**Kick-off memo: red LED ring illuminator panel**

Our customer builds wafer inspection tools. They need a flat, red LED ring light that lies over a polished wafer while a camera looks through its opening. Clean wafer must look dark; scratches in any direction, and particles, must shine.

**Volume and cost:** 200 a year. Works cost €350 at most, tooling €3,000 at most.

**Fit**
- Bay 250 mm square, with the light centred and its lead turning inside the bay. Headroom is 9 mm above the mounting plane.
- Mounting plane: the ends of four tool spacers, 8 mm across, on 184 x 120 mm. They stand 5 mm clear of their bracket. M4 screws come up through them and reach at most 6 mm beyond.
- The camera's sight lines fill a 95 mm square through the light.
- The wafer lies 10 mm below the mounting plane.
- Total mass under 1 kg.

**Light**
- 600 to 630 nm, to suit the camera's filter.
- Must meet the middle of the field at 5 to 20 degrees to the wafer.
- No single LED may show.
- Brightness steady within 5% from 21.6 to 26.4 V.

**Supply:** switched 24 V DC, 0.65 A at most, from a three-pole M8 socket (IEC 61076-2-104), 300 mm from the light's edge. Plus is pin 4, minus pin 3; pin 1 may be live.

**Use**
- Clean room, 0 to 40 °C, continuous duty, IP40. Case under 55 °C in a 22 °C room.
- The flat face toward the wafer must come away for washing apart from the electrics.
- No bare metal on the camera side, where it could glint.
- The lead must survive a 30 N pull and be replaceable at our bench.

**Our means:** a small instrument works with machining, assembly and electronics benches. Regular suppliers cover castings, mouldings, sheet metal, extrusions, circuit boards, rubber, optics, cables, plating and anodising.

The designer's answer:

## What the tool leaves us

The lead sets the outline. A 4.4 mm lead should bend on an inner radius of three diameters, so it needs 13.2 + 4.4 = 17.6 mm beside the body, plus 0.5 mm of projecting sleeve. In a 250 mm bay the body can be 213 mm square at most. I take 210 mm.

Of the 9 mm headroom I use 8 mm: a 1 mm top plate and a 7 mm frame with a 1.5 mm cover sunk into it. That leaves 5.5 mm inside for board, LEDs and lead.

The loads are small: the light's weight, a 30 N tug on the lead, and about 11 W of heat out of 24 V x 0.55 A = 13.2 W.

## Shallow light from all sides

| Choice | Options | Decision |
|---|---|---|
| Opening | square, circle, octagon | **Octagon.** A square sends little light along the diagonals. A circle needs 135 mm to clear the 95 mm field and leaves about 15 mm of frame at mid-side, against 20 mm. |
| LEDs | upright boards behind each wall, or side-view LEDs on one flat board | **Flat board.** Upright boards need joints at eight corners and touch the top plate only with an edge. |
| Current | series resistors or a current sink per string | **Sinks.** With 16.8 V of LEDs and a 0.4 V diode, resistors see 6.8 V at 24 V but 4.4 V at 21.6 V, so the current falls by a third. |
| Frame | die-cast or milled | **Milled.** A casting die won't fit the €3,000 tooling limit. |

The opening is 125 mm across with its corners cut by 17 mm. It clears a 108 mm square. Its wall shines from 1.6 to 7 mm above the mounting plane, which is 11.6 to 17 mm above the wafer. From the long walls, 62.5 mm from the centre, light arrives at 10.5 to 15.2 degrees. From the short ones, 76.4 mm away, it arrives at 8.6 to 12.5 degrees.

## Ninety-six LEDs that must not show

Eighteen LEDs stand behind each long wall and six behind each short one, at 5.4 mm pitch. That makes 96, or twelve strings of eight, at 46 mA each.

Eight in series suits the lowest supply. Even at 2.25 V each instead of 2.1 V they take 18 V, and 21.6 - 0.4 - 18 leaves 3.2 V. The sink needs about 2.8 V. The 0.4 V to spare must still be checked against the LEDs' highest voltage at 0 °C. A ninth LED would leave under 1 V.

The LEDs' centres lie 12 mm behind the opening. A 3 mm wall of red diffusing acrylic leaves 9 mm from its outer face to those centres, 1.7 pitches less half an LED's depth, in which the beams overlap.

Acrylic grows more than aluminium: over 40 K, about 80 mm x 47e-6 x 40 = 0.15 mm at the window's corners. A 1 mm thick elastic bead therefore holds the window to the top plate, and the window's upper lip stands 1.9 mm clear of the board. The window stops 0.1 mm short of the cover, so the cover screws don't load it.

## Getting 11 W out without a metal-core board

The board is 0.8 mm FR4 with copper on both sides, taped under the top plate over about 110 cm². Spread evenly, 11 W x 0.0008 m / (0.3 W/mK x 0.011 m²) is under 3 K through the laminate. An ordinary board is enough, which serves the cost aim. Local hot spots remain to be measured.

Aluminium carries the heat on to the frame. It also keeps the mass down: the frame weighs about 240 g, and in steel it would be about 690 g and take the product past 1.2 kg.

## A washable face that nothing clamps

A loose 4 mm glass plate covers the underside. The spacers pass through its 9 mm holes and bear on the cover. With 5 mm between bracket and cover, the glass is captive but has 1 mm of play. Nothing may stand out of the cover, so its M2 heads are sunk by 0.15 mm. An M3 head, nearly 1.9 mm deep, would go right through a 1.5 mm sheet and leave no land under it.

The tool's M4 screws reach 6 mm past the spacers: 1.5 mm through the cover and 4.5 mm into the frame's thread.

The top plate is bonded on, so no screw heads face the camera.

## Holding the lead in 5.5 mm

The lead enters at a corner, where the frame is solid. It runs through a 6 mm wide channel that bends on a 20 mm centre-line radius. A saddle then squeezes the jacket from 4.4 to 3.9 mm, or 11%, and stops on its seat.

I expect about 60 N of clamping force. On two faces at a friction of 0.5 that holds 60 N. The saddle's web is 0.8 mm thick and 10 mm wide, between screws 10 mm apart: 60 x 10 / 4 = 150 Nmm over 1.07 mm³ gives 140 MPa. The alloy yields at 276 MPa.

The cores lie in a slack bow to flat pads. Pin 1 may be live, so its core is soldered to a pad that leads nowhere.

## Pieces, materials and processes

| Piece | Material | Process at 200 a year | What it asks of the shape |
|---|---|---|---|
| Frame | aluminium 6061-T6 | milled, anodised | pockets from one side, inside radii of 3 mm or more |
| Top plate | aluminium 5052-H32 | laser-cut, anodised dark | through cuts only |
| Cover | aluminium 5052-H32 | laser-cut, relieved, countersunk, anodised | flat; a land under each countersink |
| Window | acrylic | laser-cut, skimmed, rebated | a wall wide enough not to melt |
| Thermal tape | polyimide film | cut from film | the board's outline |
| LED board | FR4 | etched, placed, reflowed, routed | parts on one side |
| Saddle | aluminium 6061-T6 | laser-cut, grooved, countersunk | flat ends to grip |
| Faceplate | soda-lime glass | bought cut, drilled and ground | 4 mm radii in the opening's corners; holes two thicknesses from the edge |

Also bought: the moulded M8 lead, a rubber sleeve, ten stainless M2 screws, a label and two twist ties.

## Assembly, upside down

1. Bond the top plate to the frame against a square fence, and turn the pair over.
2. Lay in the tape and press on the board; the frame locates it.
3. Strip the lead, fit its sleeve and feed it in, cores first. Glue the sleeve, screw down the saddle, then solder.
4. Pull-test and check the strings.
5. Set the window on its bead, in line with the top plate's opening. Fit the cover, countersinks outward; its cut corner then allows one position.
6. Label the light, lay it on its glass, and coil and tie the lead.

## Check against the brief

| Target | Verdict |
|---|---|
| Bay 250 mm | Met: 210.5 mm with the sleeve; the lead needs 18.1 of the 20 mm beside the body |
| Headroom 9 mm | Met: about 8.2 mm with label and adhesive |
| Spacers and M4 screws | Met: up to 4.5 mm of thread engaged |
| 95 mm field | Met: 108 mm |
| 5 to 20 degrees | Met: 8.6 to 15.2 |
| 600 to 630 nm | Not shown: 617 nm is nominal; the LEDs' bin limits and drift when hot must be added from their datasheet |
| Clean wafer dark, scratches and particles bright | To be tested; outside the 95 mm field the lens can see the glowing wall at a grazing angle |
| No LED shows; brightness within 5% | To be tested |
| 0 to 40 °C, continuous duty | To be tested |
| 0.65 A | To be tested; 12 x 46 mA = 0.55 A |
| M8 socket at 300 mm | Met: about 370 mm of lead outside, with plus on pin 4 and minus on pin 3 |
| Under 1 kg | Met: 0.76 kg with glass |
| Case under 55 °C | To be tested. At 9 W/m²K, 11 W over 0.07 m² gives about 40 °C; if the glass blocked the underside completely, 0.04 m² would be left, for about 53 °C. At 26.4 V the sinks add 1.3 W, which makes that 56 °C, over the limit: the heat through the glass must be worked out before release, and the LED current lowered if too little passes |
| IP40 | Met by geometry: no gap above 0.4 mm, and a 1 mm wire must stay out |
| Washable face | Met: loose glass, which comes away once the four M4 screws are out |
| No bare metal toward the camera | Met: anodised plate, no screws |
| 30 N pull | To be tested; the friction is an estimate |
| Replaceable lead | Met: ten screws and three solder joints, but the glued sleeve must be pushed out |
| €350 and €3,000 | Not costed; parts, tooling and bench hours must be priced before release. Milled and laser-cut parts, the FR4 board and the catalogue lead serve it |

Weak spots:
- The channel's floor is only 0.7 mm thick and relies on the top plate behind it.
- Nothing locates the window sideways: the board lies level with its rebate, so the window must be lined up before the bead sets.
- An M4 screw reaching more than 7 mm past the spacers would push on the top plate.
- Alcohol crazes the acrylic, so the window may be wiped with pure water only. This stays open: the buyer must be asked whether that suits the clean room, or the window needs another plastic.

design.py (build123d, millimetres) builds the pieces and their assembly, and ends with product, the parts list, where each made piece names the folder of its shop programs. Its other words: bodies: what moves as one, the first standing still; joins: how the copies of a body hold; joints: a tree, each at 0 in the pose drawn; after: joints that move first; cables: drawn only; order: each copy with the way it comes from, and how far; show: about six seconds of the product at work; along: threaded on before the wire is fixed; hosted: borne by the machine named in part_of; part_of: the larger machine; in_place: wound, tied or threaded where it sits; yearly: how many are made in a year; spec: the ratings, loads, sizes and flows of such a product; harnesses: wires and cables with their ends, holds and runs, cut to length.

FILE: design.py
"""Red LED dark-field illuminator for wafer inspection: 24 V, 550 mA, 617 nm."""
from math import sqrt

from build123d import *


# Body and faceplate
SIDE = 210
THICK = 8
CORNER_R = 1
OPENING = 125
OPENING_CUT = 17
OPENING_R = 1.5
TOP_T = 1
FRAME_T = THICK - TOP_T
GLASS_T = 4
GLASS_R = 4
LABEL_L, LABEL_W, LABEL_T, LABEL_R = 51, 19, 0.1, 2
LABEL_AT = (-75, -92.5)

# Cover and window
COVER_T = 1.5
RIM = 1  # the frame's rim hides the cover's edge
RECESS_R = 3
KEY_CUT = 6  # the cover's cut corner at the lead: it fits one way only
PLAY = 0.2
WINDOW_H = FRAME_T - COVER_T - PLAY / 2
WINDOW_WALL = 3
WINDOW_PLAY = 0.4  # in the LED board's opening, for the cut's tolerance and the acrylic's growth when warm
BEAD_W, BEAD_H = 1.5, 1  # the window's rebate for a bead of elastic polyurethane, which takes up that growth

# Mounting: four M4, 6 deep at most from the cover's face. The tool's spacers, 8 across, pass through the faceplate
# and bear on the cover, so that the glass lies captive and unclamped between bracket and light
MOUNT_THREAD, MOUNT_PITCH, MOUNT_CLEAR_D, GLASS_HOLE_D = 4, 0.7, 4.5, 9
MOUNT_X, MOUNT_Y = 184, 120
MOUNTS = [(i * MOUNT_X / 2, j * MOUNT_Y / 2) for i in (-1, 1) for j in (-1, 1)]

# Screws, ISO 10642 M2, set with threadlocker
THREAD, PITCH = 2, 0.4
HEAD_D, KEY = 4.5, 1.3
CLEAR_D, SINK_D = 2.7, 4.8
HEAD_SUNK = (SINK_D - HEAD_D) / 2
COVER_SCREW_L, SADDLE_SCREW_L = 6, 5
SCREW_PITCH = 92
COVER_SCREWS = [(i * SCREW_PITCH, j * SCREW_PITCH) for i in (-1, 0, 1) for j in (-1, 0, 1) if i or j]

# LED board: one flat ring under the top plate, with a tongue for the input; its side-view LEDs face the window
ROOM, ROOM_CUT, ROOM_R = 170, 30, 3.5
BAY_L, BAY_W = 50, 16
BAY_AT = (ROOM_CUT - ROOM / 2 + BAY_L / 2, -(ROOM + BAY_W) / 2)
BOARD_T = 0.8  # thin FR4 with copper poured on both sides in place of a metal-core board
TAPE_T = 0.2
LED_PITCH, LONG_LEDS, SHORT_LEDS = 5.4, 18, 6
LED_BACK = 12  # from the opening to the middle of the LEDs
PAD_X, PAD_PITCH = -4, 4  # the row of pads for the cores, from the middle of the tongue

# Lead, 3 x 0.25 mm2. A sensor socket has 24 V on pin 1, so the spare core ends on a pad that leads nowhere
AMPS = 0.55
CORES = [("VIN", "4", "1", "black", AMPS), ("GND", "3", "2", "blue", AMPS), ("SPARE", "1", "3", "brown", 0)]  # net, plug's pin, pad
CORE_SLOPE = 0.35  # at which the cores leave their pads
CABLE_D = 4.4
CABLE_Y, CABLE_Z = -101, 3.7
SLEEVE_D, SLEEVE_L, SLEEVE_OUT = 5, 9, 0.5
ENTRY_D, ENTRY_L = SLEEVE_D + PLAY, SLEEVE_L - SLEEVE_OUT  # the sleeve covers both edges of the hole
RELIEF_DEPTH = COVER_T - CABLE_Z + ENTRY_D / 2  # in the cover's corner, so that it doesn't pinch the sleeve
COIL_AT = (-154, -109, 6)
COIL_ENTRY = [(-111, -101, 8), (-127, -100, 14), (-135, -98, 15)]  # the lead rises and crosses over its turns
COIL_R, COIL_SPREAD, COIL_RISE = 26, 3.2, 3.2  # last turn; step from turn to turn
COIL_FROM, COIL_TO, COIL_STEP = 60, 870, 15
TIE_ANGLES = (60, 150)
TIE_W, TIE_T, TIE_TAIL = 2, 0.6, 8

# Cable channel and saddle: the lead bends on more than three diameters, and keeps its jacket to the channel's end
CHANNEL_W, CHANNEL_R, FLOOR_T = 6, 20, 0.7
CHANNEL_BENDS = (-90, -75)
SADDLE_L, SADDLE_W, SADDLE_T, SADDLE_GAP = 18, 10, 2, 1
SADDLE_AT, SADDLE_Z = (-63, BAY_AT[1]), COVER_T + PLAY / 2
SADDLE_HOLES = [(0, -5), (0, 5)]
SADDLE_SCREWS = [(SADDLE_AT[0] + x, SADDLE_AT[1] + y) for x, y in SADDLE_HOLES]
SQUEEZE = 0.5  # of the jacket, when the saddle meets its seat
GROOVE_D = 6
SADDLE_WEB = FRAME_T - FLOOR_T - (CABLE_D - SQUEEZE) - SADDLE_Z
GROOVE_DEPTH = SADDLE_T - SADDLE_WEB

# Plug, IEC 61076-2-104, M8 x 1, 3 pins: plus on pin 4, minus on pin 3
PLUG_AT = (-181, -149)
PLUG_L, PLUG_D, PLUG_THREAD = 37.7, 10, 8
NOSE_D, NOSE_L, THREAD_END, COUPLING_END = 6.5, 1.5, 8, 15
CUP_D, CUP_BORE, CUP_DEPTH, NECK_D = 6.1, 5.6, 7, 5.2
GRIP_D, GRIP_END, TAIL_D = 9.4, 29, 7
PIN_D, PIN_CIRCLE = 1, 3.4

BASE = (Align.CENTER, Align.CENTER, Align.MIN)


def octagon(across, cut, radius):
    with BuildSketch() as shape:
        Rectangle(across, across)
        chamfer(shape.vertices(), cut)
        fillet(shape.vertices(), radius)
    return shape.sketch


def rounded(length, width, radius, at=(0, 0)):
    with BuildSketch() as shape:
        with Locations(at):
            RectangleRounded(length, width, radius)
    return shape.sketch


def channel(*points):
    with BuildSketch() as shape:
        with BuildLine(mode=Mode.PRIVATE) as middle:
            FilletPolyline(*points, radius=CHANNEL_R)
        SlotArc(middle.wire(), CHANNEL_W)
    return shape.sketch


def cover_recess():
    with BuildSketch() as shape:
        Rectangle(SIDE - 2 * RIM, SIDE - 2 * RIM)
        chamfer(shape.vertices().group_by(Axis.X)[0].sort_by(Axis.Y)[0], KEY_CUT)
        fillet(shape.vertices(), RECESS_R)
    return shape.sketch


def led_room():
    with BuildSketch() as shape:
        Rectangle(ROOM, ROOM)
        chamfer(shape.vertices(), ROOM_CUT)
        with Locations(BAY_AT):
            Rectangle(BAY_L, BAY_W)
        fillet(shape.vertices(), ROOM_R)
    return shape.sketch


# Outlines that several pieces share
OUTLINE = rounded(SIDE, SIDE, CORNER_R)
APERTURE = octagon(OPENING, OPENING_CUT, OPENING_R)
WINDOW_SEAT = offset(APERTURE, WINDOW_WALL + WINDOW_PLAY)
COVER_RECESS = cover_recess()
LED_ROOM = led_room()
CABLE_CHANNEL = channel((ENTRY_L - SIDE / 2, CABLE_Y), (CHANNEL_BENDS[0], CABLE_Y),
                        (CHANNEL_BENDS[1], SADDLE_AT[1]), (BAY_AT[0], SADDLE_AT[1]))
SLEEVE_RELIEF = Pos(-SIDE / 2, CABLE_Y) * SlotCenterToCenter(2 * ENTRY_L, CHANNEL_W)
SADDLE_SEAT = rounded(SADDLE_W + 2 * SADDLE_GAP, SADDLE_L + 2 * SADDLE_GAP, RECESS_R, SADDLE_AT)


def make_top_plate():
    with BuildPart() as plate:
        extrude(OUTLINE, TOP_T)
        extrude(APERTURE, TOP_T, mode=Mode.SUBTRACT)
    return plate.part


def make_frame():
    with BuildPart() as frame:
        extrude(OUTLINE, FRAME_T)
        extrude(LED_ROOM, FRAME_T, mode=Mode.SUBTRACT)
        extrude(COVER_RECESS, COVER_T, mode=Mode.SUBTRACT)
        extrude(CABLE_CHANNEL, FRAME_T - FLOOR_T, mode=Mode.SUBTRACT)
        extrude(SADDLE_SEAT, SADDLE_Z + SADDLE_T, mode=Mode.SUBTRACT)
        with BuildSketch(Plane.YZ.offset(-SIDE / 2)):
            with Locations((CABLE_Y, CABLE_Z)):
                Circle(ENTRY_D / 2)
        extrude(amount=ENTRY_L, mode=Mode.SUBTRACT)
        with Locations(*COVER_SCREWS, *SADDLE_SCREWS):
            Hole(THREAD / 2)
        with Locations(*MOUNTS):
            Hole(MOUNT_THREAD / 2)
    return frame.part


def make_cover():
    with BuildPart() as cover:
        with BuildSketch():
            add(COVER_RECESS)
            offset(amount=-PLAY)
            add(APERTURE, mode=Mode.SUBTRACT)
        extrude(amount=COVER_T)
        extrude(Pos(Z=COVER_T) * SLEEVE_RELIEF, -RELIEF_DEPTH, mode=Mode.SUBTRACT)
        with Locations(*MOUNTS):
            Hole(MOUNT_CLEAR_D / 2)
        with Locations(*[Pos(*at) * Rot(X=180) for at in COVER_SCREWS]):
            CounterSinkHole(CLEAR_D / 2, SINK_D / 2, counter_sink_angle=90)
    return cover.part


def make_window():
    with BuildPart() as window:
        with BuildSketch():
            add(APERTURE)
            offset(amount=WINDOW_WALL)
            add(APERTURE, mode=Mode.SUBTRACT)
        extrude(amount=WINDOW_H - BEAD_H)
        with BuildSketch(Plane.XY.offset(WINDOW_H - BEAD_H)):  # the lip keeps the bead out of the opening
            add(APERTURE)
            offset(amount=WINDOW_WALL - BEAD_W)
            add(APERTURE, mode=Mode.SUBTRACT)
        extrude(amount=BEAD_H)
    return window.part


def make_faceplate():
    with BuildPart() as glass:
        extrude(OUTLINE, GLASS_T)
        extrude(octagon(OPENING, OPENING_CUT, GLASS_R), GLASS_T, mode=Mode.SUBTRACT)
        with Locations(*MOUNTS):
            Hole(GLASS_HOLE_D / 2)
    return glass.part


def ring(thickness):
    """The LED board's shape, parts side up."""
    with BuildPart() as piece:
        with BuildSketch():
            add(LED_ROOM.rotate(Axis.X, 180))
            offset(amount=-PLAY)
            add(WINDOW_SEAT, mode=Mode.SUBTRACT)
        extrude(amount=thickness)
    return piece.part


def make_led_board():
    return ring(BOARD_T)


def make_thermal_tape():
    return ring(TAPE_T)


def make_saddle():
    with BuildPart() as saddle:
        extrude(rounded(SADDLE_W, SADDLE_L, CORNER_R), SADDLE_T)
        with Locations(Pos(Z=SADDLE_T - GROOVE_DEPTH + GROOVE_D / 2) * Rot(Y=90)):
            Cylinder(GROOVE_D / 2, SADDLE_W, mode=Mode.SUBTRACT)
        with Locations(*[Pos(*at) * Rot(X=180) for at in SADDLE_HOLES]):
            CounterSinkHole(CLEAR_D / 2, HEAD_D / 2, counter_sink_angle=90)
    return saddle.part


def make_label():
    with BuildPart() as label:
        extrude(rounded(LABEL_L, LABEL_W, LABEL_R), LABEL_T)
    return label.part


def make_sleeve():
    with BuildPart() as sleeve:
        Cylinder(SLEEVE_D / 2, SLEEVE_L, align=BASE)
        Hole(CABLE_D / 2)
    return sleeve.part


def make_screw(length):
    with BuildPart() as screw:
        with Locations(Rot(X=180)):
            Cylinder(THREAD / 2, length, align=BASE)
            Cone(HEAD_D / 2, THREAD / 2, (HEAD_D - THREAD) / 2, align=BASE)
        with BuildSketch():
            RegularPolygon(KEY / 2, 6, major_radius=False)
        extrude(amount=-0.8, mode=Mode.SUBTRACT)
    return screw.part


def make_plug_body():
    with BuildPart() as body:
        Cylinder(NOSE_D / 2, NOSE_L - PLAY / 2, align=BASE)
        Cylinder(CUP_D / 2, THREAD_END, align=BASE)
        Cylinder(NECK_D / 2, COUPLING_END, align=BASE)
        with Locations(Pos(Z=COUPLING_END)):
            Cylinder(GRIP_D / 2, GRIP_END - COUPLING_END, align=BASE)
        with Locations(Pos(Z=GRIP_END)):
            Cone(GRIP_D / 2, TAIL_D / 2, PLUG_L - GRIP_END, align=BASE)
        with Locations(*[Pos(Z=GRIP_END - 1.4 * i) for i in range(1, 7)]):  # grip ribs
            Cylinder(PLUG_D / 2, 0.7)
        with BuildSketch(*[Plane.XY.offset(GRIP_END + 1.8 * i) for i in range(1, 5)]):  # grooves of the bend relief
            Circle(PLUG_D / 2)
            Circle(CUP_D / 2, mode=Mode.SUBTRACT)
        extrude(amount=0.6, mode=Mode.SUBTRACT)
        Cylinder(CUP_BORE / 2, CUP_DEPTH, align=BASE, mode=Mode.SUBTRACT)
        add(make_plug_pins(), mode=Mode.SUBTRACT)
    return body.part


def make_plug_coupling():
    with BuildPart() as coupling:
        with Locations(Pos(Z=NOSE_L)):
            Cylinder(PLUG_THREAD / 2, THREAD_END - NOSE_L, align=BASE)
        chamfer(coupling.edges().sort_by(Axis.Z)[0], 0.4)
        with BuildSketch(Plane.XY.offset(THREAD_END)):
            Circle(PLUG_D / 2)
            with PolarLocations(PLUG_D / 2, 30):  # straight knurl
                Rectangle(0.4, 0.4, rotation=45, mode=Mode.SUBTRACT)
        extrude(amount=COUPLING_END - THREAD_END - PLAY / 2)
        Hole((NECK_D + PLAY) / 2)  # the lip behind the cup keeps it captive
        Cylinder((CUP_D + PLAY / 2) / 2, THREAD_END + PLAY / 2, align=BASE, mode=Mode.SUBTRACT)
    return coupling.part


def make_plug_pins():
    with BuildPart() as pins:
        with BuildSketch(Plane.XY.offset(NOSE_L)):
            with PolarLocations(PIN_CIRCLE / 2, 3, start_angle=180, angular_range=270):
                Circle(PIN_D / 2)
        extrude(amount=COUPLING_END)
        fillet(pins.edges().group_by(Axis.Z)[0], 0.3)
    return pins.part


def make_tie():
    bundle = CABLE_D + 2 * sqrt(COIL_SPREAD**2 + COIL_RISE**2)
    with BuildPart() as tie:
        with BuildSketch(Plane.XZ):
            SlotOverall(bundle + 2 * TIE_T, CABLE_D + 2 * TIE_T)
            Rectangle(2 * TIE_T, TIE_TAIL, align=(Align.CENTER, Align.MIN))
            SlotOverall(bundle, CABLE_D, mode=Mode.SUBTRACT)
        extrude(amount=TIE_W / 2, both=True)
    return tie.part


# Places in the product
LIGHT = Pos(Z=GLASS_T)
TAPE = LIGHT * Pos(Z=FRAME_T) * Rot(X=180)
BOARD = TAPE * Pos(Z=TAPE_T)
TONGUE = Pos(BAY_AT[0], -BAY_AT[1])  # on the board
SLEEVE = LIGHT * Pos(-SIDE / 2 - SLEEVE_OUT, CABLE_Y, CABLE_Z)
CLAMP = LIGHT * Pos(*SADDLE_AT, FRAME_T - FLOOR_T - (CABLE_D - SQUEEZE) / 2)
PLUG = Pos(*PLUG_AT, PLUG_D / 2) * Rot(X=-90)
PLUG_TAIL = PLUG * Pos(Z=PLUG_L)


def coil(angle):
    """A place on the coiled lead, x along it."""
    turns = (COIL_TO - angle) / 360
    return Pos(*COIL_AT) * Rot(Z=angle) * Pos(COIL_R - turns * COIL_SPREAD, 0, turns * COIL_RISE) * Rot(Z=90)


COILED = [*COIL_ENTRY, *[coil(angle).position for angle in range(COIL_FROM, COIL_TO + 1, COIL_STEP)]]

if __name__ == "__main__":
    cover_screw, saddle_screw = make_screw(COVER_SCREW_L), make_screw(SADDLE_SCREW_L)
    tie = make_tie()
    assembly = Compound(children=[
        Location() * make_faceplate(),  # Faceplate-1
        LIGHT * make_frame(),  # Frame-1
        LIGHT * Pos(Z=FRAME_T) * make_top_plate(),  # Top plate-1
        LIGHT * make_cover(),  # Cover-1
        LIGHT * Pos(Z=FRAME_T - WINDOW_H) * make_window(),  # Window-1
        LIGHT * Pos(*LABEL_AT, THICK) * make_label(),  # Label-1
        TAPE * make_thermal_tape(),  # Thermal tape-1
        BOARD * make_led_board(),  # LED board-1
        SLEEVE * Rot(Y=90) * make_sleeve(),  # Grommet sleeve-1
        LIGHT * Pos(*SADDLE_AT, SADDLE_Z) * make_saddle(),  # Cable clamp saddle-1
        *[LIGHT * Pos(*at, SADDLE_Z) * Rot(X=180) * saddle_screw for at in SADDLE_SCREWS],  # Saddle screw
        *[LIGHT * Pos(*at, HEAD_SUNK) * Rot(X=180) * cover_screw for at in COVER_SCREWS],  # Cover screw
        PLUG * make_plug_body(),  # Plug body-1
        PLUG * make_plug_coupling(),  # Plug coupling-1
        PLUG * make_plug_pins(),  # Plug pins-1
        *[coil(angle + 360) * Rot(Z=-90) * Rot(Y=45) * tie for angle in TIE_ANGLES],  # Tie
    ])


def copies(name, count):
    return [f"{name}-{i + 1}" for i in range(count)]


CORDSET = "moulded cable plug M8 A, 3 pins, straight, 60 V, 3 A, on 0.5 m of PUR lead 3 x 0.25 mm2"
ABOVE, BELOW = {"from": [0, 0, 1], "travel": 15}, {"from": [0, 0, -1], "travel": 15}

product = {
    "name": "Red LED dark-field illuminator",
    "yearly": 200,
    "part_of": "wafer inspection tool",
    "pieces": {
        # The faceplate comes with the light and doesn't fasten to it: the tool's mounting holds the two together
        "Faceplate": {"bought": "flat glass 210 x 210 x 4, cut to size with its opening and four holes, edges ground",
                      "material": "soda-lime glass", "finish": "frosted glass", "grams": 290},
        "Frame": {"folder": "frame", "material": "aluminium 6061-T6", "finish": "#18191b anodised"},
        "Top plate": {"folder": "top_plate", "material": "aluminium 5052-H32", "finish": "#5c6062 anodised"},
        "Cover": {"folder": "cover", "material": "aluminium 5052-H32", "finish": "anodised aluminium"},
        "Window": {"folder": "window", "material": "acrylic", "finish": "#a0282c translucent red plastic"},
        "Thermal tape": {"folder": "thermal_tape", "material": "polyimide film", "finish": "white plastic"},
        "LED board": {"folder": "led_board", "material": "FR4", "finish": "white plastic"},
        "Cable clamp saddle": {"folder": "saddle", "material": "aluminium 6061-T6", "finish": "aluminium"},
        "Label": {"bought": "self-adhesive polyester label 51 x 19", "material": "PET", "finish": "white plastic", "grams": 0.1},
        # Named by its fitted sizes: it is sold with a bore of 4 and stretched over the lead
        "Grommet sleeve": {"bought": "rubber cable sleeve 4.4 x 5 x 9", "material": "rubber CR", "finish": "black rubber", "grams": 0.1},
        "Saddle screw": {"bought": f"ISO10642 M{THREAD}x{SADDLE_SCREW_L}", "finish": "stainless steel"},
        "Cover screw": {"bought": f"ISO10642 M{THREAD}x{COVER_SCREW_L}", "finish": "stainless steel"},
        "Plug body": {"bought": CORDSET, "material": "TPU", "finish": "#2c303a plastic", "grams": 3},
        "Plug coupling": {"bought": CORDSET, "material": "brass, nickel plated", "finish": "nickel", "grams": 3,
                          "threads": [{"male": True, "d": PLUG_THREAD, "pitch": 1, "from": [0, 0, NOSE_L], "to": [0, 0, THREAD_END]}]},
        "Plug pins": {"bought": CORDSET, "material": "brass, gold plated", "finish": "gold", "grams": 0.3},
        "Tie": {"bought": "twist tie 2 x 60", "material": "PVC", "finish": "black plastic", "grams": 0.1},
    },
    "bodies": {"light": ["Frame-1"], "coupling": ["Plug coupling-1"]},
    "joins": [  # flat glued faces carry 0.05 of elastic acrylic adhesive, which isn't drawn
        ["Top plate-1", "Frame-1", "glue"],
        ["Window-1", "Top plate-1", "glue"],  # by the bead in its rebate
        ["Label-1", "Top plate-1", "glue"],
        ["Thermal tape-1", "Top plate-1", "glue"],
        ["LED board-1", "Thermal tape-1", "glue"],
        ["Grommet sleeve-1", "Frame-1", "glue"],
        ["Frame-1", "Faceplate-1", "rests"],  # rim and cover lie loose on the glass
        ["Cover-1", "Faceplate-1", "rests"],
    ],
    "joints": [{"name": "coupling", "type": "hinge", "on": "light", "moves": "coupling", "at": PLUG.position, "axis": [0, -1, 0],
                "hosted": True}],  # its thread goes into the tool's socket
    "harnesses": [{
        "name": "Lead", "after": "Grommet sleeve-1",
        "ends": {"plug": {"on": "Plug body-1", "drawn": "Plug body-1", "by": "M8 3", "at": PLUG_TAIL.position, "out": [0, 1, 0]},
                 "board": {"board": "LED board-1", "ref": "J1", "out": [-1, 0, -CORE_SLOPE], "after": "Saddle screw-1"}},
        "holds": {"saddle": {"by": "Cable clamp saddle-1", "at": CLAMP.position, "along": [1, 0, 0], "after": "Saddle screw-1"},
                  "sleeve": {"by": "Grommet sleeve-1", "at": (SLEEVE * Pos(X=SLEEVE_L / 2)).position, "along": [1, 0, 0]}},
        "runs": [["board", 29, "saddle", 39, "sleeve"],  # the cores lie in a bow, so that no pull reaches their pads
                 {"via": ["sleeve", 376, *COILED, "plug"], "dressed": True}],  # coiled by hand, and bound by the two ties
        "cables": [{"kind": "3x0.25 PUR cable", "d": CABLE_D, "from": "plug", "to": "board", "cores": CORES}],
    }],
    "order": [
        {"put": ["Faceplate-1"]},
        {"group": "panel", "steps": [
            {"put": ["Frame-1"]},
            {"put": ["Top plate-1"], **ABOVE},  # both outlines lie against one square fence
            {"put": ["Thermal tape-1"], **BELOW},
            {"put": ["LED board-1"], **BELOW},  # the frame locates it
            # The lead is stripped and tinned, takes the sleeve, and goes in cores first; they are soldered once the saddle is tight
            {"put": ["Grommet sleeve-1", "Plug body-1", "Plug coupling-1", "Plug pins-1"], "from": [-1, 0, 0], "travel": 60},
            {"put": ["Cable clamp saddle-1"], **BELOW},
            {"put": copies("Saddle screw", 2), **BELOW},
            {"put": ["Window-1"], **BELOW},
            {"put": ["Cover-1"], **BELOW},
            {"put": copies("Cover screw", 8), **BELOW},
            {"put": ["Label-1"], **ABOVE},
        ]},
        {"put": ["@panel"], **ABOVE},
        {"put": copies("Tie", 2), "in_place": "tied"},
    ],
    "show": [{"move": {"coupling": 1440}, "seconds": 2}, {"light": True, "seconds": 2},
             {"light": False, "seconds": 0.5}, {"light": True, "seconds": 1.5}],
    "spec": {"volts": 24, "watts": 13.2, "ip": 40, "range_c": [0, 40], "grams": 760,  # sealing, room temperature and mass
             "mates": [["Plug coupling-1", "M8x1"], ["Frame-1", f"M{MOUNT_THREAD}"]],
             "loads": [{"on": "Cable clamp saddle-1", "newtons": 30, "way": [-1, 0, 0]}]},
}
